We survey mine workings that are too dangerous to enter, and today we can only scan as far as a person can safely stand.
We need a remotely driven tracked robot vehicle that carries our 3D laser scanner in, stops, scans, drives on and comes back.

1. Quantity: 10 a year.
2. Payload: our 16 kg scanner. Its body is 210 mm across, with two flat side pads 216 mm apart. Each pad has an M8 hole, 16 mm deep, amid four M6 holes, 14 mm deep, on a 40 mm square. It reaches 220 mm below the pads' axis, 311 mm above it and 120 mm forward, and takes 78 W at 12 to 28 V.
3. The pads' axis at least 950 mm above the floor. The scanner tilts from upright to horizontal, forward and back, and locks without play at repeatable angles no more than 20 degrees apart. The angle is chosen before each run.
4. At most 1,400 mm long, 1,050 mm wide, 1,600 mm high and 170 kg.
5. Passes over a rock 220 mm high and 300 mm wide, midway between the tracks.
6. At least 0.8 m/s on the level. Climbs 20 degrees steadily and 30 degrees for short stretches, holds on both without power, and comes down 30 degrees at full speed.
7. Three hours' work on one charge, covering 1.5 km.
8. Wet, gritty air, -10 to 50 °C, IP64.
9. Steered by wireless, with a lit picture of the way ahead. A stop button, or loss of the link, stops and holds it. A dead vehicle can be towed out.
10. The hull opens for service with the scanner in place.
11. At most £22,000 each without the scanner, and £5,000 of tooling in all.

# The design

**What the slope asks of the tracks**

I size everything at the 170 kg limit. On 20 degrees the weight pulls back with 170 x 9.81 x sin 20 = 570 N. I allow a tenth of the load on the ground for track drag, which adds 157 N, so the tracks must push 727 N. On 30 degrees it is 978 N. For knocks I assume 4 g on anything carried.

The belt's cords run at 123.5 mm radius on a 240 mm sprocket, so 727 N is 45 N m a side and 978 N is 60 N m. Turning on the spot, with friction of 0.6 and 786 mm between the outer road wheels, takes about 40 N m a side.

A brushless motor of 0.9 N m at 4,800 rpm, a 32:1 planetary gearhead and a 2:1 bevel pair give 0.9 x 64 x 0.87 = 50 N m rated, and 100 N m at peak. At 75 rpm the belt runs at 0.97 m/s. The motor's spring brake of 1.3 N m becomes 83 N m at the sprocket, against 52 N m to hold on 30 degrees. A latching hand lever frees each brake for towing.

Coming down 30 degrees at full speed returns about 335 W a side after track drag. Full or cold batteries may refuse that, so each drive has two 200 W brake resistors.

**Keeping the gears out of the rubble**

The simple track has its sprocket at one end, at idler height. With an axle 131 mm up, a gear case reaching 58 mm below it would hang 73 mm above the floor and plough. I raise the sprocket to 350 mm and let the belt run as a triangle. The price is wrap: only 57 degrees, or about three of the sprocket's 20 teeth. Friction would slip there, so the teeth push the belt's central lugs. Each gap runs on 14 mm below the lug's tip, and a thin guide ring on each face leaves it open sideways, so mud is pressed out.

The motor cannot lie across the vehicle. Between truss plate and hull there are about 165 mm at the sprocket's height, and the gearmotor is 216 mm long. It lies lengthwise, and the bevel pair turns the corner in a greased, milled case. The 25 mm shaft has its own two 6205 bearings, 31 mm apart. With 500 N left in the slack run, peak torque loads the sprocket with about 1,120 N, 47.5 mm beyond the outer bearing. That bearing sees 1,120 x 78.5 / 31 = 2.8 kN from the belt. The bevel teeth push with 100 / 0.038 = 2.6 kN, 37 mm beyond the inner bearing, which then sees 2.6 x 68 / 31 = 5.7 kN, or about 7.5 kN with the belt's share. For seconds at peak that is only a twentieth inside its static rating of nearly 8 kN, on a guessed slack run; its tension must be measured, and the bearings spread if it is higher. The gearhead sees none of the belt's pull.

Each track hangs on one 10 mm aluminium plate inboard of the belt. A second plate outside would stiffen it, but would add width and trap stones between the two. So the wheels run on stub spindles. If one wheel takes half the vehicle, doubled for shock, that is 1,700 N. On the outer tyre it acts 49 mm from the shoulder of the 12 mm journal: 83 N m, or about 490 MPa. That rules out plain stainless bar and calls for quenched and tempered 42CrMo4, which yields near 750 MPa. The shoulder's sharp corner isn't in that sum: it needs a radius, and its fatigue has to be worked out. There are no springs; rubber tyres and the belt take the small knocks. The rear idler slides 30 mm on a jack screw to tension the belt.

**A hull that is only a skin**

A welded aluminium hull could be the frame as well, but its curves and sealed seams mean long hand work on every one. The price points to two vacuum-formed ASA shells, with a welded cradle of laser-cut plate inside to take the loads. Forming asks for 2 degrees of draft and wide radii.

Under the hull, two welded steel tube frames join the tracks. Their pads bolt to the cradle's keel through the tub's floor, and steel sleeves carry the clamping, so the plastic is not crushed. Each frame ends in plain 20 mm necks held in slit blocks. Before pinching, a neck can slide 3 mm each way, which takes up welding error without machining the frames.

The tow eye is a forked 10 mm steel plate, welded behind the rear frame's tube. Close behind the tube, a line that rises more than about 18 degrees would rub on the tub. So the eye reaches 130 mm back, where the line may rise 58 degrees, and the fork leaves the floor bolts free. A winch that pulls 3,400 N at 30 degrees upward bends its two feet to 3,400 x sin 30 x 130 / 1,167 = 190 MPa, and the steel yields at 355.

**Holding the scanner high and still**

A platform on the hull's rails would stand on feet 328 mm apart. A 4 g side knock on the scanner is 628 N, about 570 mm above the feet: 358 N m, or 1,090 N up and down at the rails. Four welded outriggers spread the feet to 772 mm and cut that to 464 N at the feet, though the arms also bring bending to the rails, still to be worked out at their welds. They also leave the lid free. Stainless 25 mm tubes rise from them to a deck, and the yoke puts the tilt axis 1,101 mm above the floor.

A motor for the tilt would need a gearhead, brake and encoder for a setting that is made once before each run, while a person stands beside it. Instead, a sprung pin with a 1:5 cone enters a radial slot in a disc on each side of the scanner. It seats on both flanks, so there is no play. Slots come every 15 degrees, a screw in an arc ends the travel at 90 degrees each way, and a clamp knob locks each side. Springs under the pivot heads give about 2.7 N m of drag, which holds a freed scanner whose centre of mass is up to 17 mm off the axis. Its lowest corner swings at 251 mm, 44 mm clear of the yoke's base.

**Power and leads**

Covering 1.5 km takes 26 minutes. Even at both drives' full 1,100 W that is 480 Wh, and three hours of scanner, computer, radio, two cameras and the smaller electronics add about 450. Two 12.8 V, 50 Ah lithium iron phosphate batteries in series hold 1,280 Wh and lie low in the hull.

The stop button and a radio watchdog's relay sit in one supply line, which alone feeds the main contactor, the brakes and the motor bridges' gate drivers. When it opens, the brakes close. Each motor's electronics sit in a sealed box on its truss plate, which takes away the heat. One plug frees a track unit from the hull's harness. The scanner's two leads have slack for the whole tilt.

**Making ten, and opening one**

At ten a year no casting repays its pattern. Most plates are laser-cut, many with their screw holes drilled in jigs, wheels and shafts are turned, and cases and blocks are milled. Belts, gears, gearmotors and plugs are bought.

The cradle goes into the tub, then come link frames, outriggers, track units, wheels and belts, trays and batteries, tower, scanner and lid. For service the lid lifts 12 mm and slides out rearward, 13 mm under the camera; its two plugs are parted on the way. The rear battery stands under the camera, so the front one comes out first and the rear one follows through its place, with the scanner's leads held aside.

**Check against the brief**

1. Ten a year: met; no process here needs more.
2. Scanner: met; the discs fit its pads, and a 24 V, 100 W converter feeds it.
3. Axis height and tilt: met, at 1,101 mm, 90 degrees each way and 15 degree steps.
4. Size: met, at 1,248 mm with the idler fully back, 915 mm wide and about 1,420 mm high at the worst tilt. Mass: to be tested. I specify 150 kg; the pieces add up to an estimated 149.
5. Rock: met; the cross tubes clear 258 mm and the braces about 248 mm at the rock's edge.
6. Speed: met, at 0.97 m/s. Holding: met by the brakes; grip on wet rock is to be tested. The descent is met on paper. The climbs aren't shown: 20 degrees leaves only 21 N to spare once the towing line of point 9 trails straight behind, and 30 degrees asks 834 + 70 = 904 N of grip, where a friction of 0.6 gives 867. The line must instead run off a reel on the vehicle, not in the model yet and to be kept within the 170 kg; its pull in bends, track drag and heating are to be tested.
7. Three hours and 1.5 km: met on paper when warm, about 930 of 1,280 Wh. At -10 °C the batteries must still give 73%, by their maker's data, or be heated.
8. Sealing and temperature: to be tested.
9. Wireless and stop: met by layout, to be tested with the tracks raised, but for the radio's reach. Rock blocks 2.4 GHz in bends, so the link over 750 m has to be worked out, with relays if it falls short. Towing: met on paper in straight workings. Where someone can reach the two brake levers, the tracks roll. Elsewhere a line must drag the vehicle with its tracks locked, which takes about 1,000 N on the level at a friction of 0.6, and 170 x 9.81 x (0.6 cos 30 + sin 30) = 1,700 N up 30 degrees. Rubble and bends add to it, so each vehicle comes with a winch for safe ground that pulls twice that, 3,400 N, and with 750 m of line, half of the 1.5 km, its inner end made fast to the tow eye, to be laid from the reel of point 6 on every run. Neither is modelled yet, and one right-angled bend multiplies 1,700 N by e^(0.6 x 1.57) = 2.6, to 4,400 N, so the winch must be stronger, and the tow eye checked for its pull. The line is 4 mm HMPE rope that breaks above 10 kN and weighs about 7 kg in all. On 20 degrees the tracks can spare it only 2 x 50 / 0.1235 - 727 = 83 N. Dragged straight behind, it would take 7 x 9.81 x (0.6 cos 20 + sin 20) = 62 N, and bends add to that, hence the reel; its pull has to be tested, as have wear, snags and keeping it out of the tracks on the way back. The picture is lit. The main camera is sheltered under the deck, but there the lid hides the floor for about 6 m ahead, and a hole could open within those 6 m. So a second, lit camera on the tub's nose looks 25 degrees down, and with a field 70 degrees high it shows the floor from about 0.2 m ahead of its lens. It costs a larger Ethernet switch, with six ports.
10. Service: met; the lifted lid passes 13 mm under the camera.
11. Price and tooling: not costed; both need quotes before release. Formed shells, laser-cut plate and the hand-set tilt serve it.

Two more points stay open: the tracks lean in by 4 degrees, so on hard floor each belt bears on its inner edge first, where wear is to be tested, and the single truss plates may flex when the vehicle turns on a crest; I must work out whether they need ribs. Nothing here is certified for explosive gas, which workings that nobody can check first may hold. A detector on board would trip only once the vehicle had driven into the gas, with its batteries still live, so I limit its use, in the manual and in each sale, to mines whose operator has ruled such gas out in writing; any other needs an explosion-protected vehicle instead. Whether the operators of the buyer's mines can rule it out is still to be answered.

design.py (build123d, millimetres) builds the pieces and their assembly, and ends with product, the parts list, where each made piece names the folder of its shop programs. Part 1 of 4:

FILE: design.py
"""A remotely driven tracked carrier for a 3D laser scanner, for surveying mines. The nose points to +x."""

import functools
import math

from build123d import *


SIDES = (-1, 1)  # right, left; or rear, front
PITCH = {3: 0.5, 4: 0.7, 5: 0.8, 6: 1, 8: 1.25, 10: 1.5, 12: 1.75}
CORE = {3: 2.5, 4: 3.3, 5: 4.2, 6: 5, 8: 6.8, 10: 8.5}
CLEAR = {3: 3.4, 4: 4.5, 5: 5.5, 6: 6.6, 8: 9, 10: 11, 12: 12.5}
FINE = 1.5  # pitch of glands, sockets and plungers
UP, DOWN = (Align.CENTER, Align.CENTER, Align.MIN), (Align.CENTER, Align.CENTER, Align.MAX)

# Track unit: u runs forward, v up the truss plate from the tread, w outward from the plate's outer face.
CAMBER, GAUGE, TRUSS_T = 4, 338, 10
BELT_W, BELT_MID, BELT_T, TREAD_H = 110, 65, 7, 7
LUGS, TREADS, LUG_H, LUG_ROOT, LUG_TIP = 70, 105, 12, (26, 16), (14, 12)  # a lug's length and width at the cords and at its tip
TREAD_BAR = [(-11, 54.5), (-11, 24), (1, 10), (1, -10), (-11, -24), (-11, -54.5), (-1, -54.5), (-1, -24), (11, -10), (11, 10), (-1, 24), (-1, 54.5)]
WHEEL_D, RIM_D, ROLLER_D, WHEEL_W, LUG_GAP, TYRE_W = 96, 84, 64, 64, 20, 18
ROLLING_R = WHEEL_D / 2 - 0.3  # the tyres bed into the belt
ROAD_U, ROAD_V = (-393, -230, -56, 56, 230, 393), TREAD_H + BELT_T + ROLLING_R
IDLER_U, IDLER_V, TENSION_TRAVEL, ROLLER_U = 555, 131, 30, 372
SPROCKET_D, SPROCKET_V, DISC_T, SPROCKET_TURN = 240, 350, 8, 36
WINDOWS, WINDOW_D, WINDOW_R, SCALLOP_D, SCALLOP_R = 5, 56, 66, 34, 130
TEETH, TOOTH_T, TOOTH_DEPTH, TOOTH_GAP = 20, LUG_GAP, 14, (14.6, 26.2)  # the toothed wheel behind the disc
GULLET_R, CORE_WINDOW_D = 94, 42  # each gap runs on 14 mm below the lug's tip, to take mud; the wheel's windows are smaller than the disc's
GUIDE_T, GUIDE_RIM = 4, 6  # a ring on each face of the teeth keeps the lugs on them; inside its rim each gap lies open, and the lugs press the mud out
TIE_R, TIE_D, TIE_L, TIE_PILOT, RING_BORE = 98, 14, 23, (10, 8), 176  # spacers with their spigots, and inner ring
TRUSS_EDGE = [(-430, 40, 60), (430, 40, 60), (576, 84, 12), (576, 184, 12), (0, 497, 130), (-594, 168, 20), (-594, 104, 20)]  # u, v, radius
TRUSS_MIDDLE = [(-36, 110), (36, 110), (0, 258)]
TRUSS_WINDOWS = [[(90, 106), (128, 106), (264, 262), (236, 284), (76, 280), (56, 262)], [(205, 108), (302, 108), (386, 203), (330, 250)], [(382, 110), (450, 110), (466, 148), (430, 172)]]
TRUSS_R = 7

# Wheel station: a 6201 bearing under each tyre, with a spacer tube between the inner rings
WHEEL_BEARING, WHEEL_SPACER, WHEEL_DISH = (12, 32, 10), (12.2, 18), 6  # bore, outside, width; bore, outside; depth of the dished faces
WHEEL_GRIP, HOUSING_GRIP = 0.03, 0.02  # of the outer rings in their aluminium seats; those of the wheels turn under their load, and sit tighter
SPINDLE_AF, SPINDLE_HEX, SPINDLE_BACK, SPINDLE_TIP, SPINDLE_RELIEF, JOURNAL_D = 32, 7, -33, 105, 2.5, WHEEL_BEARING[0] - 0.02
WHEEL_IN, WHEEL_OUT = BELT_MID - WHEEL_W / 2, BELT_MID + WHEEL_W / 2
GAP_IN, GAP_OUT = BELT_MID - LUG_GAP / 2, BELT_MID + LUG_GAP / 2
SEAT_IN, SEAT_OUT = WHEEL_IN + WHEEL_DISH, WHEEL_OUT - WHEEL_DISH
SPACER_IN, SPACER_OUT, JOURNAL_END = SEAT_IN + WHEEL_BEARING[2], SEAT_OUT - WHEEL_BEARING[2], SEAT_OUT - 0.5
WHEEL_WAIST, WHEEL_HOLE, TYRE_SEAT = 38, WHEEL_SPACER[1] + 1, RIM_D - 0.1
DRAINS, DRAIN_D, DRAIN_R = 4, 5, 28  # small holes in each wheel's outer face

# Tensioner of the rear idler
SLIDE_BACK, SLIDE_STEP, SLIDE_NOSE, SLIDE_W, SLIDE_T, SLIDE_H = -16, 20, 32, 32, 4, 24
ANCHOR_U, ANCHOR, ANCHOR_SCREWS, JACK_H = -488, (20, 44, 26), [(0, -15), (0, 15)], 14

# Sprocket shaft in two 6205 bearings, with DIN 6885 keys and a 32 x 52 x 7 lip seal
SHAFT_BEARING, SHAFT_CLIP, CLIP_PLAY, SEAL_W = (25, 52, 15), (55, 2), 0.15, 7
SHAFT_D, SLEEVE_D, SLEEVE_L, INNER_BEARING_W = SHAFT_BEARING[0], 32, 16, -21
OUTER_BEARING_W = INNER_BEARING_W + SHAFT_BEARING[2] + SLEEVE_L
SEAL_SLEEVE_W = OUTER_BEARING_W + SHAFT_BEARING[2]
TOOTH_IN, TOOTH_OUT = BELT_MID - TOOTH_T / 2, BELT_MID + TOOTH_T / 2
HUB_IN, HUB_OUT, HUB_D, HUB_PILOT, HUB_BOLT_R = SEAL_SLEEVE_W + SLEEVE_L, TOOTH_OUT + GUIDE_T + TIE_L + DISC_T, 74, 40, 29
RING_IN = TOOTH_IN - GUIDE_T - TIE_L - DISC_T
KEY_W, KEY_H, KEY_SEAT, KEYWAY_TO = 8, 7, 4, 15.8
GEAR_KEY, HUB_KEY = (-36.5, 28), (70, 45)  # middle, length
NOSE_D, NOSE_END, FLANGE_D, CASE_FACE, SPIGOT_END, O_RING_W, O_RING_GROOVE = 70, 38, 136, -22, -31, -26.5, (94.9, 2.65)

# Bevel gear case; the gearhead has a 55 mm pilot and four M5 on a 100 mm circle
CASE_HALF, CASE_FRONT, CASE_BACK, CASE_R, CASE_BORE, CASE_FLOOR, CASE_SCREW = 58, 66, -114, 16, 98, 10, 42
MOTOR_W, MOTOR_DIP, MOTOR_PILOT, MOTOR_PCD, MOTOR_FLANGE, MOTOR_FLANGE_T = -70, 4, 55, 100, 84, 8
MODULE, PINION_TEETH, GEAR_TEETH, FACE_WIDTH, BACKLASH = 2.5, 18, 36, 15, 0.15
PINION_FRONT, PINION_BACK, GEAR_FRONT, OUTPUT_D, GEARHEAD_RATIO = 33, 60, 18, 16, 32
GEAR_HUB, GEAR_NOSE, PINION_HUB = 44, (31, 1.5), 32  # the wheel's nose bears on the bearing's inner ring alone
GEARHEAD, STATOR, BRAKE, ENCODER = (80, 60), (64, 172), (70, 200), (70, 216)  # across, and where each ends
MOTOR_LEAD, ENCODER_LEAD, LEAD_BOSS, PILOT_CHAMFER = 140, 206, 44, 2.1  # the chamfer holds an O-ring
RELEASE_AT, RELEASE_L = 184, 62  # the lever that frees the brake by hand, so that a dead vehicle can be towed

# Driver box with three MIL-DTL-5015 plugs
BOX_U, BOX_V, BOX, BOX_R, PLUG_X, PLUG_Z = -190, 379, (210, 156, 60), 8, (-52, 0, 52), 30
BOX_WALL, BOX_FLOOR, BOSS_R, POCKET_R, COVER_T, COVER_SLEEVE_D = 5, 6, 8, 9, 3, 8
GASKET_T, GASKET_GAP = 3, 2  # the sponge gasket, as cut and as its sleeves leave it
SHELL_D, SHELL_PITCH, SHELL_HOLE, SHELL_FLANGE, SHELL_SCREW, SHELL_THREAD, PLUG_END = 28.6, 25.4 / 18, 29, (35, 3), 13.5, 6.5, 68  # MS3102 size 18
DRIVER_BOARD, DRIVER_MIDDLE, DRIVER_HOLES = (160, 102), 8, [(x, y) for x in (-75, 26, 75) for y in (-38, 38)]
DRIVER_PORTS = {"power": (-73, 24), "motor": (-34, -35), "brake": (74, 17), "bus": (41, 31), "encoder": (60, 31), "release": (38, 46), "dump": (-67, 50)}
RESISTORS, RESISTOR, RESISTOR_EAR, RESISTOR_SCREWS = [(-48, -58.5), (48, -58.5)], (38, 25, 12), 2.5, [(-15, 0), (15, 0)]  # SOT-227 brake resistors, over the truss plate
THERMAL_PAD, THERMAL_PAD_X = (80, 36), -32  # gap filler takes the bridge's heat into the box's floor and the truss plate
BOARD_T, BOARD_R, PORT_TOP, STANDOFF_D, STANDOFF_L, STANDOFF_THREAD = 1.6, 3, 8, 4.2, 10, 4

# Link frames under the hull
TUBE_D, LINK_WALL, BRACE_WALL, BALL_D, NECK_D, NECK_L, BALL_THREAD = 25, 5, 2, 32, 20, 28, 18
LINK_NECK, NECK_PLAY, JIG_HOLE = 56, 0.05, (10, 8)  # a link's neck slides in its block until it is pinched; the welding jig's pin enters its end
LINK_X, BRACE_Y, BRACE_U, BRACE_V = 292, 105, 432, 222
BLOCK_GAP, BLOCK_L, BLOCK_BELOW, BLOCK_ABOVE, BLOCK_EYE, BLOCK_H, BLOCK_R = 19, 40, 30, 18, 24, 54, 6  # the gap, from the ball's centre, leaves the neck 3 mm each way
BLOCK_THREAD, BLOCK_SCREWS, BLOCK_DOWEL = 22, [(-10, -17), (10, -17)], 10  # only the upper blocks are dowelled; the lower ones follow their necks
PINCH_SLIT, PINCH_X, PINCH_H = 2, (-10, 10), 41  # two M8 close the slit: 150 N m of grip, against 61 when it turns on a crest
DOUBLER_D, DOUBLER_WALL, DOUBLER_L = 35, 4.8, 310  # a sleeve slides over the middle of the cross tube with 0.4 of play, and is welded there
LINK_PAD, PAD_BOLTS = (80, 64, 6), [(x, y) for x in (-25, 25) for y in (-18, 18)]
LIMITER_D, LIMITER_SEAT = 16, 3  # steel sleeves, seated in the keel, carry the floor bolts' load through gasket and tub
FLOOR_GASKET_T, FLOOR_GAP = 6, 4  # as cut and as squeezed; it still seals if the floor is drawn 1 mm thin
TOW_T, TOW_REACH, TOW_HOLE, TOW_FEET = 10, 130, 16, (40, 75)  # the eye lies so far behind the rear tube that a rising line clears the tub; each foot runs from, to

HULL_X, HULL_Y, FLOOR_Z, RIM_Z, LID_Z, SHELL_T, DRAFT = 530, 178, 303, 540, 545, 3, 2
BILGE_R, BOW_R, BOW_Z, CORNER_R = 140, 195, 280, 35
CROWN_X, CROWN_Z, CROWN_R, SHEER_R, SHOULDER_R = 60, 631, 375, 10000, 22
CREASE_X, CREASE_R, CREASE_DEPTH = -335, 4, 1.2  # a seam runs over the lid from rim to rim
SEAL_LIP, SEAL_LEG, SEAL_SQUEEZE, LID_PLAY, LID_LIFT = (1.5, 3, 4), (2.5, 12, 5), 3, 1.5, 12  # outer lip and inner leg: thickness, reach down the tub and up the lid
LATCH_X, LATCH_Y = (-185, 52, 373), 88
LATCHES = [*((bearing, s * LATCH_Y) for bearing in (0, 180) for s in SIDES), *((90 * s, -s * x) for s in SIDES for x in LATCH_X)]  # bearing of the wall, place along it
LATCH_Z, KEEPER_Z, KEEPER_NOSE, LATCH_SCREWS, BACKING, GLUE_LINE = 497, 558, (7, 8, 9), (-9, 9), (30, 12, 3), 0.1
GLAND_Z, DRIVE_GLAND_X, MAST_GLAND_X, GLAND_L = 453, -62, 100, 27
SOCKET_Z, SOCKET_Y, NUT_T = 503, (-5, 44), 5
STOP_AT, VENT_AT, ANTENNA_AT = (-476, -98), (-394, -108), (-466, 95)
STOP_BACK, ANTENNA_BACK, LID_SPIGOT, LID_PLUG = 24, 14, (12, 10), (16, 22, 15, 24)  # angled plugs under the lid: across, long, height and reach of the outlet
ELBOW_X, ELBOW_Z, ELBOW_OUT, ELBOW_H, ELBOW_BACK = 322, 500, 28, 115, 11  # the scanner's supply leaves by an angled socket in the tub's left flank
ELBOW_D, ELBOW_THREAD = 24, (20, 38, 50)  # its plug stands above the outrigger and pulls off upward: across, from, to
NOSE_TILT, NOSE_CAMERA_BACK, BOW_SAG = 25, 14, 0.4  # the second camera looks down from the bow's curve, which holds its flat nut off by the sag
HULL_REFLECTOR_X, REFLECTOR_Z, REFLECTOR, ARM_REFLECTOR_Y = (-267, -100), 507, (52, 32, 4), 292

# Welded cradle, batteries and equipment trays
KEEL, RAIL_X, RAIL_Y, RAIL_Z, RAIL_T, FRAME_T = (660, 60, 15), (-478, 440), 164, (470, 530), 8, 10
BULKHEAD_X, CROSS_BAR_X, SEAT_Z, SEAT_UNDER, EAR_Y, EAR_Z = LINK_X, (230, 420), 410, 383, 130, 520
KEEL_TOP = FLOOR_Z + SHELL_T + KEEL[2]
GUSSET_T, GUSSET_LAP, GUSSET_TOE, HALVING_Z, HALVING_PLAY = 8, 10, 322, 362, 0.3  # gussets on the keel's sides are halved into each bulkhead and tie it to both cross bars
BATTERY, TERMINAL_X, TERMINAL_Y, BATTERY_PAD, PAD_GAP = (197, 165, 170), 76, 58, (150, 34, 10), 7
DIVIDER_T, BATTERY_GRIP = 6, (88, 22, 16, 12)  # the divider just fills its gap; width, height and depth of the moulded grips, and the lip above them
BATTERY_TRAY, BATTERY_BAR = (440, 174, 30, 2), (440, 44, 22, 3)  # length, width, height, sheet
POST_D, POST_L, POST_THREAD = 20, BATTERY[2] + PAD_GAP, 16
BATTERY_X, POST_X = (BATTERY[0] + DIVIDER_T) / 2, BATTERY[0] + (DIVIDER_T + POST_D) / 2
COUNTERSINK = {6: 13.4, 8: 17.9}
TRAY_X, TRAY, MOUNT_Y, MOUNT_D, MOUNT_H, MOUNT_THREAD, MOUNT_INSERT = 345, (244, 250, 4), 108, 15, 15, 10, 5
TRAY_TOP = SEAT_Z + MOUNT_H + TRAY[2]
EQUIPMENT = {  # x, y, size, number of ports
    "Computer": (288, 0, (100, 150, 45), 3), "Ethernet switch": (385, -39, (62, 128, 28), 7), "Wireless bridge": (445, 0, (44, 120, 26), 3),
    "Inclinometer": (385, 78, (36, 36, 16), 1), "Fuse holder": (-250, 68, (26, 56, 24), 3), "Rail terminals": (-254, -38, (40, 104, 36), 7),
    "Contactor": (-425, 56, (46, 54, 52), 3), "Scanner converter": (-425, -44, (70, 84, 30), 2)}
EAR, PORT_H, BAY_X = 12, 8, 205
SUPERVISOR_X, SUPERVISOR_BOARD = -333, (90, 170)
SUPERVISOR_HOLES = [(x, y) for x in (-40, 40) for y in (-80, 0, 80)]
SUPERVISOR_PORTS = {"supply": (-32, 64), "coil": (-32, 42), "stop": (-32, 20), "scanner": (-32, -24), "right bus": (-32, -56),
                    "left bus": (32, 62), "computer": (32, 26), "switch": (32, -24), "bridge": (32, -56), "precharge": (32, -69)}

# Outriggers: welded boxes, bolted through the tub to the cradle's rails
ARM_Z, ARM_H, ARM_T, ROOT_Y, ROOT_W, ROOT_T, ROOT_BOLTS = 495.5, 75, 3, 180, 160, 12, (-50, 50)
TIP_X, TIP_Y, TIP_R, ROOT_X = 398, 386, 27, {-1: -398, 1: 210}
BUSH_D, BUSH_SPIGOT, BUSH_GRIP, SPACER_D, GROMMET_HOLE = 32, 26, 25, 22, 28
SPACER_HEAD, SPACER_PILOT, SPACER_THREAD = (28, 4), (15, 4), 22  # the spacers are welded into the root, and their spigots enter the rail

# Platform
KNEE_X, KNEE_Y, KNEE_Z, STRUT_WALL, DECK_T = 185, 161, 772, 1.5, 4
RUNG_X = 165  # the rungs stand just clear of the mitres
FEET, FOOT_D, FOOT_H = [(85, -72), (85, 72), (-85, 0)], 28, 8
DECK_TOP = KNEE_Z + TUBE_D / 2 + DECK_T
CAMERA, CAMERA_Z, HANGER, POD_D = (58, 250, 44), 656, (40, 176, 82, 4), 42
HANGER_BOLTS, HANGER_HOLE = [(0, -50), (0, 50)], 15  # the hole clears the head of the rear yoke bolt

# Tilt yoke
YOKE_L, YOKE_Y, BASE_T, BASE_LEDGE, CHEEK_T, CHEEK_KNEE, CHEEK_R = 214, 138, 10, 2, 15, 108, 34
PIVOT_H, CHEEK_SCREWS, CHEEK_THREAD, CHEEK_DOWELS, DOWEL_D, DOWEL_DEPTH = 295, (-85, 0, 85), 13, (-45, 45), 6, 12
DIAMOND_SHANK, DIAMOND_GRIP, DIAMOND_L = 5, 0.02, (9, 11)  # one pin of each cheek is relieved: its shank, that shank's press, and the lengths of shank and head
BASE_Z = DECK_TOP + FOOT_H
PIVOT_Z = BASE_Z + BASE_T + PIVOT_H
RECESSES, RECESS_DEPTH, RECESS_R = [(22, 93, 84, 84), (110, 166, 84, 65), (182, 212, 60, 50)], 8, 7  # from, to, half widths
PIVOT_D, PIVOT_BUSH, PIVOT_HEAD, PIVOT_SPIGOT, PIVOT_PLAY, TILT_PLAY = 20, (26, 36, 3), (38, 6), 4, 0.1, 0.2
FRICTION_T, WAVE_WASHER = 1.5, (21, 37, 1.2)  # under each pivot's head, the spring at its working height: 2.7 N m of drag hold the freed scanner's 2.1
REST_D, REST_L, REST_ANGLE, REST_PLAY, LEAD_IN = 8, 20, 30, 0.3, 2  # two dowels in each cheek take the scanner while its pivots go in
INDEX_R, INDEX_STEP, INDEX_D, INDEX_STROKE, CLAMP_R, CLAMP_ANGLE, KNOB_D, KNOB_END = 63, 15, 6, 9, 52, -45, 25, 44
INDEX_SLOT, INDEX_TAPER, INDEX_SPARE = (8, 5.5), 1 / 5, 1.5  # the sprung pin's cone seats on both flanks of a radial slot, without play and with travel to spare
TRUNNION_D, TRUNNION_FLAT, TRUNNION_SCREW, TRUNNION_COUNTERBORE, TILT = 144, 45, 20, (11, 6.5), 90
STOP_R, STOP_M, STOP_DEPTH, STOP_SEAT = 41, 8, 6, (15, 3)  # a screw, tight on its seat in each cheek, runs in an arc of the disc, clear of its floor

# Laser scanner, about its tilt axis
BODY_D, BODY_FROM, BODY_TO, PAD_Y, HEAD_D, HEAD_FROM, HEAD_TO, HEAD_TURN = 210, -178, 46, 108, 180, 60, 294, 45
PANE, PANE_R, PANE_ANGLE, MIRROR_Z, SCANNER_PLUGS, SCANNER_PLUG_L = (42, 150, 3), 81, 16, 178, [(25, -35), (25, 35)], 42
DISC_GAP = PIVOT_BUSH[2] + TILT_PLAY
TRUNNION_T = YOKE_Y - CHEEK_T - DISC_GAP - PAD_Y


# Sizes that follow from those above

def polar(radius, degrees):
    return radius * math.cos(math.radians(degrees)), radius * math.sin(math.radians(degrees))


def ring_of(radius, count, first=0):
    return [polar(radius, first + 360 * k / count) for k in range(count)]


def square_of(half):
    return [(x, y) for x in (-half, half) for y in (-half, half)]


LEAN, SLOPE = math.radians(CAMBER), math.tan(math.radians(DRAFT))
BELT_WHEELS = [(0, SPROCKET_V, SPROCKET_D / 2), (-IDLER_U, IDLER_V, ROLLING_R), (ROAD_U[0], ROAD_V, ROLLING_R),
               (ROAD_U[-1], ROAD_V, ROLLING_R), (IDLER_U, IDLER_V, ROLLING_R)]
BELT_NORMALS = [math.atan2(b[1] - a[1], b[0] - a[0]) - math.acos((a[2] - b[2]) / math.dist(a[:2], b[:2]))
                for a, b in zip(BELT_WHEELS, BELT_WHEELS[1:] + BELT_WHEELS[:1])]
ROLLER_V = SPROCKET_V + ((SPROCKET_D - ROLLER_D) / 2 - ROLLER_U * math.cos(BELT_NORMALS[-1])) / math.sin(BELT_NORMALS[-1])
ROLLERS = [(end * ROLLER_U, ROLLER_V) for end in SIDES]
WHEELS = [(-IDLER_U, IDLER_V), *((u, ROAD_V) for u in ROAD_U), (IDLER_U, IDLER_V)]
FIXED_STATIONS = WHEELS[1:] + ROLLERS
EYE_W, BELT_EDGE = -TRUSS_T - BLOCK_EYE, BELT_MID - BELT_W / 2
PAD_Z = FLOOR_Z - FLOOR_GAP - LINK_PAD[2]
LINK_Z = PAD_Z - DOUBLER_D / 2
LINK_V = (LINK_Z + (BELT_EDGE - EYE_W) * math.sin(LEAN)) / math.cos(LEAN)
EYES = [(LINK_X, LINK_V), (BRACE_U, BRACE_V)]
BLOCKS = [(end * (u + BLOCK_GAP + BLOCK_L / 2), v) for end in SIDES for u, v in EYES]
UPPER_BLOCKS = BLOCKS[::2]
PINCHES = [Pos(x, -BLOCK_BELOW, -PINCH_H) * Rot(90, 0, 0) for x in PINCH_X]
BLOCK_HOLES = [(u + x, v + y) for u, v in BLOCKS for x, y in BLOCK_SCREWS]
CASE_HOLES = [(x, SPROCKET_V + y) for x, y in ring_of(CASE_SCREW * math.sqrt(2), 4, 45 - MOTOR_DIP)]
ANCHOR_HOLES = [(ANCHOR_U + x, IDLER_V + y) for x, y in ANCHOR_SCREWS]
BOSS_X, BOSS_Y = BOX[0] / 2 - BOSS_R, BOX[1] / 2 - BOSS_R
BOSSES = [(x, y) for x in (-BOSS_X, 0, BOSS_X) for y in (-BOSS_Y, 0, BOSS_Y) if x or y]
BOX_MOUNTS = [(x, y) for x, y in BOSSES if y <= 0]  # both ends are tapped, so that one box serves either side
BOX_HOLES = [(BOX_U + x, BOX_V + y) for x, y in BOX_MOUNTS if x >= 0]
RESISTOR_HOLES = [(u + x, v + y) for u, v in RESISTORS for x, y in RESISTOR_SCREWS]
HUB_BOLTS, TIES = (ring_of(radius, WINDOWS, 180 / WINDOWS) for radius in (HUB_BOLT_R, TIE_R))
SHAFT_HEAD, SHAFT_END = MOTOR_W + GEAR_FRONT, HUB_OUT - 1
KEEL_BOLTS = [(end * LINK_X + x, y) for end in SIDES for x, y in PAD_BOLTS]
ARM_BOLT_X = [ROOT_X[end] + x for end in SIDES for x in ROOT_BOLTS]
GUSSET_Y = (KEEL[1] + GUSSET_T) / 2
POSTS = [(end * POST_X, 0) for end in SIDES]
MOUNTS = [(x, y) for x in CROSS_BAR_X for y in (-MOUNT_Y, MOUNT_Y)]
MOUNT_SEATS = [Pos(y, SEAT_Z, FRAME_T / 2) * Rot(-90, 0, 0) for y in (-MOUNT_Y, MOUNT_Y)]
HANGER_EYE = HANGER[2] - 12
POD_Z = DECK_TOP - DECK_T - HANGER_EYE - CAMERA_Z
BASE_SCREWS, BASE_DOWELS = ([(x, side * (YOKE_Y - CHEEK_T / 2)) for side in SIDES for x in row] for row in (CHEEK_SCREWS, CHEEK_DOWELS))
ROUND_PINS, DIAMOND_PINS = BASE_DOWELS[::2], BASE_DOWELS[1::2]
INDEX_ANGLES = range(-TILT, TILT + 1, INDEX_STEP)
INDEX_AT, CLAMP_AT, TILT_STOP_AT = ((x, PIVOT_H + y) for x, y in ((0, -INDEX_R), polar(CLAMP_R, CLAMP_ANGLE), (0, -STOP_R)))
RESTS = [(x, PIVOT_H + y) for x, y in (polar((TRUNNION_D + REST_D) / 2 + REST_PLAY, way * REST_ANGLE - 90) for way in SIDES)]
PAD_THREADS = [((0, 0), 8, 16), *((at, 6, 14) for at in square_of(TRUNNION_SCREW))]
PANES = [Rot(0, 0, side * PANE_ANGLE) * Pos(PANE_R, 0, MIRROR_Z) * Plane.YZ.location for side in SIDES]


def track(side, u=0, v=0, w=0):
    """A place on a track unit: x forward, z outward."""
    out, up = Vector(0, side * math.cos(LEAN), math.sin(LEAN)), Vector(0, -side * math.sin(LEAN), math.cos(LEAN))
    return Plane(Vector(u, side * GAUGE, -BELT_EDGE * math.sin(LEAN)) + up * v + out * w, (1, 0, 0), out).location


def wall(bearing, along, z):
    """A place on an upright wall of the tub or lid: z outward, y up."""
    rise = z - LID_Z if z > LID_Z else RIM_Z - z
    reach = (HULL_Y if bearing % 180 else HULL_X) - rise * SLOPE
    return Rot(0, 0, bearing) * Pos(reach, along, z) * Rot(0, -DRAFT if z > LID_Z else DRAFT, 0) * Plane.YZ.location


def flank(side, x, z):
    return wall(90 * side, -side * x, z)


def crown(x, y):
    """A place on the lid's crown: z outward."""
    return (Pos(CROWN_X, 0, CROWN_Z - SHEER_R) * Rot(0, math.degrees((x - CROWN_X) / SHEER_R), 0) * Pos(0, 0, SHEER_R - CROWN_R)
            * Rot(-math.degrees(math.asin(y / CROWN_R)), 0, 0) * Pos(0, 0, CROWN_R))


def arm_flanks(end):
    """Rear and front flank of an outrigger, seen from above: start, direction, inward normal, length."""
    tip, flanks = Vector(end * TIP_X - ROOT_X[end], TIP_Y - ROOT_Y), []
    for way in SIDES:
        root = Vector(way * ROOT_W / 2, ROOT_T)
        span = tip - root
        along = span.normalized().rotate(Axis.Z, -way * math.degrees(math.asin(TIP_R / span.length)))
        inward = along.rotate(Axis.Z, way * 90)
        setback = max(0, -inward.Y * ARM_T / along.Y)
        flanks.append((root + along * setback, along, inward, math.sqrt(span.length ** 2 - TIP_R ** 2) - setback))
    return tip, flanks


def ball_seat(tube_wall):
    """How far from a ball's centre a square-cut tube ends."""
    return math.sqrt(BALL_D ** 2 - (TUBE_D - 2 * tube_wall) ** 2) / 2


def ears(name):
    x, y, size, _ = EQUIPMENT[name]
    return [(x, y + side * (size[1] + EAR) / 2) for side in SIDES]


def tray_taps(end):
    return [(x - end * TRAY_X, y) for name in EQUIPMENT for x, y in ears(name) if x * end > 0]


def tray_mounts(end):
    return [(end * (x - TRAY_X), y) for x, y in MOUNTS]


LINK_HALF = track(1, LINK_X, LINK_V, EYE_W).position.Y - ball_seat(LINK_WALL)
BRACE = track(1, BRACE_U, BRACE_V, EYE_W).position - Vector(LINK_X, BRACE_Y, LINK_Z)
BRACE_ANGLE, BRACE_TOE, RUNG_TOE = BRACE.get_angle(Vector(0, 1, 0)), 10, 5
FOOT_BALL = Vector(TIP_X, TIP_Y, ARM_Z + ARM_H / 2 + NECK_L)
STRUT = FOOT_BALL - Vector(KNEE_X, KNEE_Y, KNEE_Z)
MITRE = STRUT.get_angle(Vector(1, 0, 0)) / 2
TRAY_STANDOFFS = [(SUPERVISOR_X + TRAY_X + x, y) for x, y in SUPERVISOR_HOLES]
GLANDS = [(side, x) for side in SIDES for x in (DRIVE_GLAND_X, MAST_GLAND_X)]
ISOLATOR_AT = wall(180, 0, SOCKET_Z)
ELBOW_AT, ELBOW_MOUTH = flank(1, ELBOW_X, ELBOW_Z), Pos(0, 0, ELBOW_OUT) * Rot(-90, 0, 0)
NOSE_CAMERA_AT = (wall(0, 0, BOW_Z + BOW_R * (1 - math.sin(math.radians(DRAFT)))) * Pos(0, 0, -BOW_R)
                  * Rot(NOSE_TILT - DRAFT, 0, 0) * Pos(0, 0, BOW_R))  # from where the wall meets the bow, down round its curve
TUB_HOLES = ([(Pos(x, y, FLOOR_Z) * Rot(180, 0, 0), LIMITER_D + 2) for x, y in KEEL_BOLTS]
             + [(flank(side, x, ARM_Z), GROMMET_HOLE) for side in SIDES for x in ARM_BOLT_X]
             + [(flank(side, x, GLAND_Z), 20.5) for side, x in GLANDS] + [(wall(0, y, SOCKET_Z), 20.5) for y in SOCKET_Y] + [(ELBOW_AT, 20.5), (NOSE_CAMERA_AT, 20.5), (ISOLATOR_AT, 22.5)]
             + [(wall(*at, LATCH_Z) * Pos(x, 0), CLEAR[3]) for at in LATCHES for x in LATCH_SCREWS])
LID_HOLES = ([(crown(*STOP_AT), 22.5), *((crown(*at), 20.5) for at in (VENT_AT, ANTENNA_AT))]
             + [(wall(*at, KEEPER_Z) * Pos(x, 0), CLEAR[3]) for at in LATCHES for x in LATCH_SCREWS])

# Half sections of the turned pieces: diameter, z and chamfer, out along the lower face, up the outside and back down the bore.
BEARING_SEAT = WHEEL_BEARING[1] - WHEEL_GRIP
WHEEL_BORE = [(BEARING_SEAT, SEAT_OUT, 0.6), (BEARING_SEAT, SPACER_OUT), (27, SPACER_OUT), (27, SPACER_OUT - 1), (WHEEL_HOLE, SPACER_OUT - 1),
              (WHEEL_HOLE, SPACER_IN + 1), (27, SPACER_IN + 1), (27, SPACER_IN), (BEARING_SEAT, SPACER_IN), (BEARING_SEAT, SEAT_IN, 0.6)]
WHEEL = [(66, WHEEL_IN, 1), (TYRE_SEAT, WHEEL_IN, 1), (TYRE_SEAT, WHEEL_IN + TYRE_W), (RIM_D + 4, WHEEL_IN + TYRE_W), (RIM_D + 4, WHEEL_OUT - TYRE_W),
         (TYRE_SEAT, WHEEL_OUT - TYRE_W), (TYRE_SEAT, WHEEL_OUT, 1), (66, WHEEL_OUT, 1), (66, SEAT_OUT), *WHEEL_BORE, (66, SEAT_IN)]
ROLLER = [(50, WHEEL_IN, 1), (ROLLER_D, WHEEL_IN, 1.5), (ROLLER_D, WHEEL_OUT, 1.5), (50, WHEEL_OUT, 1), (50, SEAT_OUT), *WHEEL_BORE, (50, SEAT_IN)]
BEARING_SPACER = [(WHEEL_SPACER[0], SPACER_IN), (WHEEL_SPACER[1], SPACER_IN, 0.4), (WHEEL_SPACER[1], SPACER_OUT, 0.4), (WHEEL_SPACER[0], SPACER_OUT)]
SPINDLE = [(0, SPINDLE_BACK), (12, SPINDLE_BACK, 1.2), (12, 0), (37, 0, 1.5), (37, SPINDLE_HEX, 1.5), (18, SPINDLE_HEX, 2), (18, SEAT_IN, 0.3),
           (JOURNAL_D, SEAT_IN), (JOURNAL_D, JOURNAL_END, 0.5), (10, JOURNAL_END), (10, SPINDLE_TIP, 1.1), (0, SPINDLE_TIP)]
TIE_SPACER = [(CLEAR[6], -TIE_PILOT[1]), (TIE_PILOT[0] - 0.1, -TIE_PILOT[1], 0.5), (TIE_PILOT[0] - 0.1, 0), (TIE_D, 0, 0.3), (TIE_D, TIE_L, 0.5), (CLEAR[6], TIE_L)]
HUB = [(SHAFT_D, HUB_IN, 0.8), (HUB_D, HUB_IN, 1), (HUB_D, TOOTH_IN, 0.5), (HUB_PILOT - 0.3, TOOTH_IN), (HUB_PILOT - 0.3, HUB_OUT, 0.8), (SHAFT_D, HUB_OUT, 0.5)]
SHAFT = [(0, SHAFT_HEAD - 5), (SLEEVE_D, SHAFT_HEAD - 5, 1), (SLEEVE_D, SHAFT_HEAD, 0.3), (SHAFT_D, SHAFT_HEAD), (SHAFT_D, SEAL_SLEEVE_W),
         (SHAFT_D - 0.04, SEAL_SLEEVE_W + 1), (SHAFT_D - 0.04, SHAFT_END, 1), (0, SHAFT_END)]
SLEEVE = [(SHAFT_D + 0.1, 0, 0.3), (SLEEVE_D, 0, 0.8), (SLEEVE_D, SLEEVE_L, 0.8), (SHAFT_D + 0.1, SLEEVE_L, 0.3)]
HOUSING = [(GEAR_HUB + 2, SPIGOT_END, 0.5), (CASE_BORE - 0.06, SPIGOT_END, 1), (CASE_BORE - 0.06, CASE_FACE), (FLANGE_D, CASE_FACE, 1), (FLANGE_D, -TRUSS_T, 1),
           (NOSE_D, -TRUSS_T), (NOSE_D, NOSE_END, 2), (SHAFT_BEARING[1] - HOUSING_GRIP, NOSE_END, 1),
           (SHAFT_BEARING[1] - HOUSING_GRIP, INNER_BEARING_W), (GEAR_HUB + 2, INNER_BEARING_W)]
TIP_BUSH = [(18, 0, 0.5), (BUSH_SPIGOT, 0, 0.5), (BUSH_SPIGOT, ARM_T), (BUSH_D, ARM_T, 0.3), (BUSH_D, ARM_H - ARM_T, 0.3), (BUSH_SPIGOT, ARM_H - ARM_T),
            (BUSH_SPIGOT, ARM_H, 0.5), (CLEAR[10], ARM_H), (CLEAR[10], ARM_H - BUSH_GRIP), (18, ARM_H - BUSH_GRIP)]
SPACER_L = ROOT_Y - RAIL_Y
SPACER_TIP = SPACER_L + SPACER_PILOT[1]
ARM_SPACER = [(0, -ROOT_T - SPACER_HEAD[1]), (SPACER_HEAD[0], -ROOT_T - SPACER_HEAD[1], 0.5), (SPACER_HEAD[0], -ROOT_T), (SPACER_D, -ROOT_T), (SPACER_D, SPACER_L, 0.8),
              (SPACER_PILOT[0] - 0.5, SPACER_L), (SPACER_PILOT[0] - 0.5, SPACER_TIP, 0.6), (0, SPACER_TIP)]
POST = [(0, 0), (POST_D, 0, 0.5), (POST_D, POST_L, 0.5), (0, POST_L)]
YOKE_FOOT = [(CLEAR[8], 0), (FOOT_D, 0, 1), (FOOT_D, FOOT_H, 1), (CLEAR[8], FOOT_H)]
BEARING_BUSH = [(PIVOT_D, -PIVOT_BUSH[2], 0.5), (PIVOT_BUSH[1], -PIVOT_BUSH[2], LEAD_IN), (PIVOT_BUSH[1], 0, 0.3), (PIVOT_BUSH[0] + 0.05, 0),
                (PIVOT_BUSH[0] + 0.05, CHEEK_T - 0.5, 0.6), (PIVOT_D, CHEEK_T - 0.5, 0.5)]
PIVOT_FROM, PIVOT_UNDER = -DISC_GAP - PIVOT_SPIGOT, CHEEK_T + FRICTION_T + WAVE_WASHER[2]
PIVOT_PIN = [(CLEAR[8], PIVOT_FROM), (PIVOT_D - PIVOT_PLAY, PIVOT_FROM, 0.8), (PIVOT_D - PIVOT_PLAY, PIVOT_UNDER), (PIVOT_HEAD[0], PIVOT_UNDER, 0.3),
             (PIVOT_HEAD[0], PIVOT_UNDER + PIVOT_HEAD[1], 1), (15, PIVOT_UNDER + PIVOT_HEAD[1]), (15, PIVOT_UNDER - 2), (CLEAR[8], PIVOT_UNDER - 2)]
# Grooves: diameter at the root, from, to
SHAFT_CLIP_GROOVE = (SHAFT_CLIP[0], SEAL_SLEEVE_W, SEAL_SLEEVE_W + SHAFT_CLIP[1] + CLIP_PLAY)
SEAL_GROOVE = (O_RING_GROOVE[0], O_RING_W - O_RING_GROOVE[1] / 2, O_RING_W + O_RING_GROOVE[1] / 2)
SPINDLE_THREADS = [(12, SPINDLE_BACK, -8), (10, SPINDLE_TIP, JOURNAL_END + SPINDLE_RELIEF)]
THREAD_RELIEF = (7.8, JOURNAL_END, JOURNAL_END + SPINDLE_RELIEF)


# Features that many pieces share

def chamfered(profile):
    """The corners of a half section as (radius, z), with its chamfers cut."""
    corners, points = [Vector(p[0] / 2, p[1]) for p in profile], []
    for k, corner in enumerate(corners):
        if len(profile[k]) > 2:
            points += [corner + (corners[j] - corner).normalized() * profile[k][2] for j in (k - 1, (k + 1) % len(corners))]
        else:
            points.append(corner)
    return [(p.X, p.Y) for p in points]


def half_section(profile):
    with BuildSketch(Plane.XZ) as sketch:
        Polygon(*chamfered(profile), align=None)
    return sketch.sketch


def rounded(corners, radius=None):
    """A polygon whose corners have one radius, or each its own as a third number."""
    with BuildSketch() as sketch:
        Polygon(*(c[:2] for c in corners), align=None)
        for corner in corners:
            if r := corner[2] if len(corner) > 2 else radius:
                fillet(sketch.vertices().sort_by_distance(corner[:2])[0], r)
    face = sketch.sketch.face()
    return face if face.normal_at().Z > 0 else -face


def rod(d, start, end, mode=Mode.ADD):
    with Locations((0, 0, start)):
        Cylinder(d / 2, end - start, align=UP, mode=mode)


def bore(d, start, end):
    rod(d, start, end, Mode.SUBTRACT)


def groove(root, start, end):
    revolve(half_section([(root, start), (root + 60, start), (root + 60, end), (root, end)]), Axis.Z, mode=Mode.SUBTRACT)


def holes(points, d):
    with Locations(*points):
        Hole(d / 2)


def tapped(places, m, depth):
    """Blind threads, drilled three pitches deeper."""
    with Locations(*places):
        bore(m, -depth, 0)
        bore(CORE[m], -depth - 3 * PITCH[m], 0)


def countersunk(points, m):
    """Holes for countersunk screws that go in from below."""
    with Locations(*(Pos(x, y) * Rot(180, 0, 0) for x, y in points)):
        CounterSinkHole(CLEAR[m] / 2, COUNTERSINK[m] / 2, counter_sink_angle=90)


def hexagon(across_flats, start, end, mode=Mode.ADD):
    with BuildSketch(Plane.XY.offset(start)) as sketch:
        RegularPolygon(across_flats / 2, 6, major_radius=False)
    extrude(sketch.sketch, end - start, mode=mode)


def turned(profile):
    with BuildPart() as part:
        revolve(half_section(profile), Axis.Z)
    return part.part


def ring(inside, outside, thickness):
    with BuildPart() as part:
        rod(outside, 0, thickness)
        Hole(inside / 2)
    return part.part


def tube(tube_wall, start, end, d=TUBE_D):
    with BuildSketch(Plane.YZ.offset(start)) as sketch:
        Circle(d / 2)
        Circle(d / 2 - tube_wall, mode=Mode.SUBTRACT)
    extrude(sketch.sketch, end - start)


def channel(length, width, height, sheet):
    """Sheet bent to a U that opens upward, lying along x. The inner radius is the sheet's thickness."""
    with BuildPart() as part:
        with BuildSketch(Plane.YZ):
            for inset, mode in ((0, Mode.ADD), (sheet, Mode.SUBTRACT)):
                y, r = width / 2 - inset, 2 * sheet - inset
                add(rounded([(-y, inset, r), (y, inset, r), (y, height), (-y, height)]), mode=mode)
        extrude(amount=length / 2, both=True)
    return part.part


# Track unit

def make_truss_plate():
    with BuildPart() as part:
        with BuildSketch():
            add(rounded(TRUSS_EDGE))
            for window in [TRUSS_MIDDLE, *([(end * u, v) for u, v in w] for w in TRUSS_WINDOWS for end in SIDES)]:
                add(rounded(window, TRUSS_R), mode=Mode.SUBTRACT)
            with Locations(WHEELS[0]):
                SlotCenterToCenter(TENSION_TRAVEL, CLEAR[12], mode=Mode.SUBTRACT)
        extrude(amount=TRUSS_T)
        holes([(0, SPROCKET_V)], NOSE_D + 0.6)
        holes(FIXED_STATIONS, CLEAR[12])
        holes(BLOCK_HOLES, CLEAR[10])
        holes(CASE_HOLES, CLEAR[8])
        holes(ANCHOR_HOLES + BOX_HOLES, CLEAR[6])
        holes(UPPER_BLOCKS, DOWEL_D)
    return part.part


def belt_path(offset):
    """The line that runs round the wheels, so far outside the belt's inner face, from the sprocket's top."""
    def on(k, angle):
        u, v, r = BELT_WHEELS[k % len(BELT_WHEELS)]
        return Vector(u, v) + Vector(math.cos(angle), math.sin(angle)) * (r + offset)

    with BuildLine() as path:
        for k, (comes, goes) in enumerate(zip([math.pi / 2, *BELT_NORMALS], [*BELT_NORMALS, math.pi / 2])):
            ThreePointArc(on(k, comes), on(k, comes + (goes - comes) % math.tau / 2), on(k, goes))
            if k < len(BELT_WHEELS):
                Line(on(k, goes), on(k + 1, goes))
    return path.edges()


def along_belt(count, phase=0):
    """Evenly spaced places on the belt's cords, from so many pitches past the sprocket's top: x along it, z outward."""
    edges, places = belt_path(BELT_T / 2), []
    line = Wire(edges)
    first = line.param_at_point((0, SPROCKET_V + (SPROCKET_D + BELT_T) / 2, 0))
    for k in range(count):
        at = (first + (k + phase) / count) % 1
        point, way = line.position_at(at), line.tangent_at(at)
        out = way.cross(Vector(0, 0, 1))
        out *= math.copysign(1, out.dot(point - Vector(0, IDLER_V)))
        places.append(Plane(point, out.cross(Vector(0, 0, 1)), out).location)
    return places


def make_track_belt():
    inner, outer, tread = (Face(Wire(belt_path(offset))) for offset in (0, BELT_T, BELT_T + TREAD_H))
    with BuildPart() as bar:
        extrude(rounded(TREAD_BAR), BELT_T + TREAD_H)
    with BuildPart() as lug:  # the lugs guide the belt between the twin wheels and take the drive
        for size, z in ((LUG_ROOT, 0), (LUG_TIP, -LUG_H - BELT_T / 2)):
            with BuildSketch(Plane.XY.offset(z)):
                Rectangle(*size)
        loft(ruled=True)
    with BuildPart() as part:
        extrude(outer - inner, BELT_W / 2, both=True)
        with Locations(*along_belt(TREADS)):
            add(bar.part)
        extrude(tread, BELT_W, both=True, mode=Mode.INTERSECT)
        with Locations(*along_belt(LUGS, 0.5)):
            add(lug.part)
    return part.part


def twin_wheel(profile):
    with BuildPart() as part:
        revolve(half_section(profile), Axis.Z)
        groove(WHEEL_WAIST, GAP_IN, GAP_OUT)
    return part.part


def make_wheel():
    with BuildPart() as part:
        add(twin_wheel(WHEEL))
        with PolarLocations(DRAIN_R, DRAINS):
            bore(DRAIN_D, GAP_OUT, SEAT_OUT)
    return part.part


def make_roller():
    return twin_wheel(ROLLER)


def make_bearing_spacer():
    return turned(BEARING_SPACER)


def make_tyre():
    return ring(RIM_D, WHEEL_D, TYRE_W)


def make_spindle():
    with BuildPart() as part:
        revolve(half_section(SPINDLE), Axis.Z)
        hexagon(SPINDLE_AF, SPINDLE_BACK, SPINDLE_TIP, Mode.INTERSECT)
        groove(*THREAD_RELIEF)
    return part.part


def make_tension_slide():
    with BuildPart() as part:
        with BuildSketch(Plane.XZ):
            Polygon((SLIDE_BACK, 0), (SLIDE_NOSE, 0), (SLIDE_NOSE, SLIDE_H), (SLIDE_STEP, SLIDE_H), (SLIDE_STEP, SLIDE_T), (SLIDE_BACK, SLIDE_T), align=None)
        extrude(amount=SLIDE_W / 2, both=True)
        fillet(part.edges().filter_by(Axis.Z).filter_by(lambda e: abs(e.center().X - SLIDE_STEP) > 1), 3)
        Hole(CLEAR[12] / 2)
    return part.part


def make_tension_anchor():
    with BuildPart() as part:
        Box(*ANCHOR, align=DOWN)
        fillet(part.edges().filter_by(Axis.X).group_by(Axis.Z)[0], 6)
        holes([Pos(0, 0, -JACK_H) * Rot(0, 90, 0)], 10)
        tapped(ANCHOR_SCREWS, 6, 12)
    return part.part


# Sprocket and drive

def tooth_gap(up_to, corner=0):
    """The room between two teeth, from the gullet out to a radius."""
    knee, narrow, wide = SPROCKET_D / 2 - TOOTH_DEPTH, *TOOTH_GAP
    mouth = narrow + (wide - narrow) * (up_to - knee) / (TOOTH_DEPTH + 1)
    half = [(GULLET_R, -narrow / 2, 6), (knee, -narrow / 2), (up_to, -mouth / 2, corner)]
    return rounded(half + [(x, -y, *rest) for x, y, *rest in half[::-1]])


def make_sprocket_wheel():
    with BuildPart() as part:
        with BuildSketch():
            Circle(SPROCKET_D / 2)
            with PolarLocations(0, TEETH, 180 / TEETH):
                add(tooth_gap(SPROCKET_D / 2 + 1), mode=Mode.SUBTRACT)
        extrude(amount=TOOTH_T)
        Hole(HUB_PILOT / 2)
        holes(ring_of(WINDOW_R - (WINDOW_D - CORE_WINDOW_D) / 2, WINDOWS), CORE_WINDOW_D)
        holes(HUB_BOLTS, CLEAR[6])
        holes(TIES, TIE_PILOT[0])
    return part.part


def make_guide_ring():
    with BuildPart() as part:
        with BuildSketch():
            Circle(SPROCKET_D / 2)
            with PolarLocations(0, TEETH, 180 / TEETH):
                add(tooth_gap(SPROCKET_D / 2 - GUIDE_RIM, 2), mode=Mode.SUBTRACT)
        extrude(amount=GUIDE_T)
        Hole(RING_BORE / 2)
        holes(TIES, TIE_PILOT[0] + 0.2)
    return part.part


def make_sprocket_disc():
    with BuildPart() as part:
        rod(SPROCKET_D, 0, DISC_T)
        Hole(HUB_PILOT / 2)
        holes(ring_of(WINDOW_R, WINDOWS), WINDOW_D)
        holes(ring_of(SCALLOP_R, TEETH, 180 / TEETH), SCALLOP_D)
        holes(TIES, CLEAR[6])
    return part.part


def make_sprocket_ring():
    with BuildPart() as part:
        rod(SPROCKET_D, 0, DISC_T)
        Hole(RING_BORE / 2)
        holes(TIES, CLEAR[6])
    return part.part


def make_sprocket_spacer():
    return turned(TIE_SPACER)


def make_sprocket_hub():
    with BuildPart() as part:
        revolve(half_section(HUB), Axis.Z)
        Box(KEYWAY_TO, KEY_W, 2 * HUB_OUT, align=(Align.MIN, Align.CENTER, Align.MIN), mode=Mode.SUBTRACT)
        holes(HUB_BOLTS, 6)
    return part.part


def key_seat(middle):
    return Plane((SHAFT_D / 2 - KEY_SEAT, 0, middle), (0, 0, 1), (1, 0, 0))


def make_sprocket_shaft():
    with BuildPart() as part:
        revolve(half_section(SHAFT), Axis.Z)
        tapped([(0, 0, SHAFT_END)], 10, 20)
        for middle, length in (GEAR_KEY, HUB_KEY):
            with BuildSketch(key_seat(middle)):
                SlotOverall(length, KEY_W)
            extrude(amount=KEY_H, mode=Mode.SUBTRACT)
    return part.part


def make_shaft_sleeve():
    return turned(SLEEVE)


def make_bearing_housing():
    with BuildPart() as part:
        revolve(half_section(HOUSING), Axis.Z)
        bore(*SHAFT_CLIP_GROOVE)
        groove(*SEAL_GROOVE)
        holes(square_of(CASE_SCREW), CLEAR[8])
    return part.part

def make_gear_case():
    motor_face = Plane((CASE_FRONT, 0, MOTOR_W), (0, 1, 0), (1, 0, 0)).location
    with BuildPart() as part:
        with BuildSketch(Plane.XY.offset(CASE_BACK)):
            add(rounded([(-CASE_HALF, -CASE_HALF), (CASE_FRONT, -CASE_HALF), (CASE_FRONT, CASE_HALF), (-CASE_HALF, CASE_HALF)], CASE_R))
        extrude(amount=CASE_FACE - CASE_BACK)
        bore(CASE_BORE, CASE_BACK + CASE_FLOOR, CASE_FACE)
        revolve(half_section([(0, CASE_FACE - 1), (CASE_BORE, CASE_FACE - 1), (CASE_BORE + 2, CASE_FACE), (0, CASE_FACE)]), Axis.Z, mode=Mode.SUBTRACT)
        with Locations(motor_face):
            bore(MOTOR_PILOT, -CASE_FRONT / 2, 0)
            Cone(MOTOR_PILOT / 2, MOTOR_PILOT / 2 + PILOT_CHAMFER, PILOT_CHAMFER, align=DOWN, mode=Mode.SUBTRACT)
        tapped([(x, y, CASE_FACE) for x, y in square_of(CASE_SCREW)], 8, 16)
        tapped([motor_face * Pos(x, y) for x, y in ring_of(MOTOR_PCD / 2, 4, 45)], 5, 10)
    return part.part


def bevel_gear(teeth, mate, bore_d, keyway, front, hub, rim, first):
    """A straight bevel gear with its apex at the origin; the teeth are involutes on the back cone. hub: its corners as (diameter, z)."""
    cone = math.atan2(teeth, mate)
    distance, pressure = MODULE * math.hypot(teeth, mate) / 2, math.radians(20)
    line, rise = Vector(math.sin(cone), 0, math.cos(cone)), Vector(math.cos(cone), 0, -math.sin(cone))
    pitch_r, toe = distance * math.tan(cone), 1 - FACE_WIDTH / distance
    base_r = pitch_r * math.cos(pressure)

    def flank_point(radius, way):
        roll = math.acos(base_r / radius)
        half = (math.pi * MODULE / 2 - BACKLASH) / (2 * pitch_r) + math.tan(pressure) - pressure - math.tan(roll) + roll
        return Vector(radius * math.cos(half) - pitch_r, way * radius * math.sin(half))

    def on_cone(depth, size):
        point = (line * distance - rise * depth) * size
        return 2 * point.X, point.Z

    radii = (max(base_r, pitch_r - 1.1 * MODULE), pitch_r, pitch_r + MODULE)
    with BuildPart() as tooth:
        for size in (1, toe):
            left, right = ([flank_point(r, way) * size for r in radii] for way in SIDES)
            foot = -1.6 * MODULE * size
            with BuildSketch(Plane(line * distance * size, rise, line)):
                with BuildLine():
                    ThreePointArc(*left)
                    Line(left[-1], right[-1])
                    ThreePointArc(*right[::-1])
                    Polyline(right[0], (foot, right[0].Y), (foot, left[0].Y), left[0])
                make_face()
        loft(ruled=True)
    root, heel, back = 1.25 * MODULE, on_cone(1.25 * MODULE + rim, 0.99), hub[-1][1]
    with BuildPart() as part:
        revolve(half_section([(bore_d, front), (on_cone(root + rim, toe)[0], front), on_cone(root, toe + 0.01), on_cone(root, 0.99), heel,
                              (hub[0][0], heel[1]), *hub, (bore_d, back)]), Axis.Z)
        with PolarLocations(0, teeth, first):
            add(tooth.part)
        Box(*keyway, 2 * back, align=(Align.MIN, Align.CENTER, Align.MIN), mode=Mode.SUBTRACT)
    return part.part


def make_bevel_wheel():
    back = INNER_BEARING_W - MOTOR_W
    hub = [(GEAR_HUB, back - GEAR_NOSE[1]), (GEAR_NOSE[0], back - GEAR_NOSE[1]), (GEAR_NOSE[0], back)]
    return bevel_gear(GEAR_TEETH, PINION_TEETH, SHAFT_D, (KEYWAY_TO, KEY_W), GEAR_FRONT, hub, 6, 180 / GEAR_TEETH)


def make_bevel_pinion():
    return bevel_gear(PINION_TEETH, GEAR_TEETH, OUTPUT_D, (10.3, 5), PINION_FRONT, [(PINION_HUB, PINION_BACK)], 2, 0)


# The gearmotor's parts stand on its mounting face

def make_gearhead_case():
    with BuildPart() as part:
        with BuildSketch():
            RectangleRounded(MOTOR_FLANGE, MOTOR_FLANGE, 6)
        extrude(amount=MOTOR_FLANGE_T)
        rod(MOTOR_PILOT - 0.04, -4, 0)
        rod(GEARHEAD[0], MOTOR_FLANGE_T, GEARHEAD[1])
        chamfer(part.edges().group_by(Axis.Z)[-1], 4)
        bore(20.05, -4, 26)
        bore(58, 26, GEARHEAD[1])
        holes(ring_of(MOTOR_PCD / 2, 4, 45), CLEAR[5])
    return part.part


def make_gearhead_output():
    tip, shoulder = PINION_FRONT - CASE_FRONT + 0.5, PINION_BACK - CASE_FRONT
    with BuildPart() as part:
        revolve(half_section([(0, tip), (OUTPUT_D, tip, 0.5), (OUTPUT_D, shoulder), (24, shoulder), (24, -4.1), (20, -4.1), (20, 26.1), (56, 26.1), (56, 44), (0, 44)]), Axis.Z)
        with BuildSketch(Plane((OUTPUT_D / 2 - 3, 0, (tip + shoulder) / 2), (0, 0, 1), (1, 0, 0))):
            SlotOverall(22, 5)
        extrude(amount=5)
        bore(6, tip, tip + 14)
    return part.part


def lead_boss(z, d):
    with Locations(Pos(0, 0, z) * Rot(-90, 0, 0)):
        rod(d, 28, LEAD_BOSS)


def make_motor_stator():
    with BuildPart() as part:
        rod(STATOR[0], GEARHEAD[1], STATOR[1])
        lead_boss(MOTOR_LEAD, 18)
        bore(33, GEARHEAD[1] + 6, STATOR[1] - 6)
        bore(10.05, GEARHEAD[1], STATOR[1])
    return part.part


def make_motor_rotor():
    with BuildPart() as part:
        rod(10, 44.5, ENCODER[1] - 6)
        rod(15, GEARHEAD[1] + 6.1, STATOR[1] - 6.1)
        rod(32, GEARHEAD[1] + 14, STATOR[1] - 14)  # magnets
        rod(52, STATOR[1] + 2, STATOR[1] + 6)  # brake disc
        rod(36, BRAKE[1] + 5, BRAKE[1] + 6)  # code disc
    return part.part


def make_motor_brake():
    with BuildPart() as part:
        rod(BRAKE[0], STATOR[1], BRAKE[1])
        chamfer(part.edges().group_by(Axis.Z)[0], 2)
        with Locations(Pos(0, 0, RELEASE_AT) * Rot(-90, 0, 0)):
            rod(14, BRAKE[0] / 2 - 4, BRAKE[0] / 2 + 4)
            rod(6, BRAKE[0] / 2, RELEASE_L)
            rod(12, RELEASE_L - 12, RELEASE_L)
        bore(56, STATOR[1], STATOR[1] + 6.3)
        bore(12, STATOR[1], BRAKE[1])
    return part.part


def make_motor_encoder():
    with BuildPart() as part:
        rod(ENCODER[0], BRAKE[1], ENCODER[1])
        fillet(part.edges().group_by(Axis.Z)[-1], 4)
        lead_boss(ENCODER_LEAD, 10)
        bore(54, BRAKE[1], ENCODER[1] - 3)
    return part.part
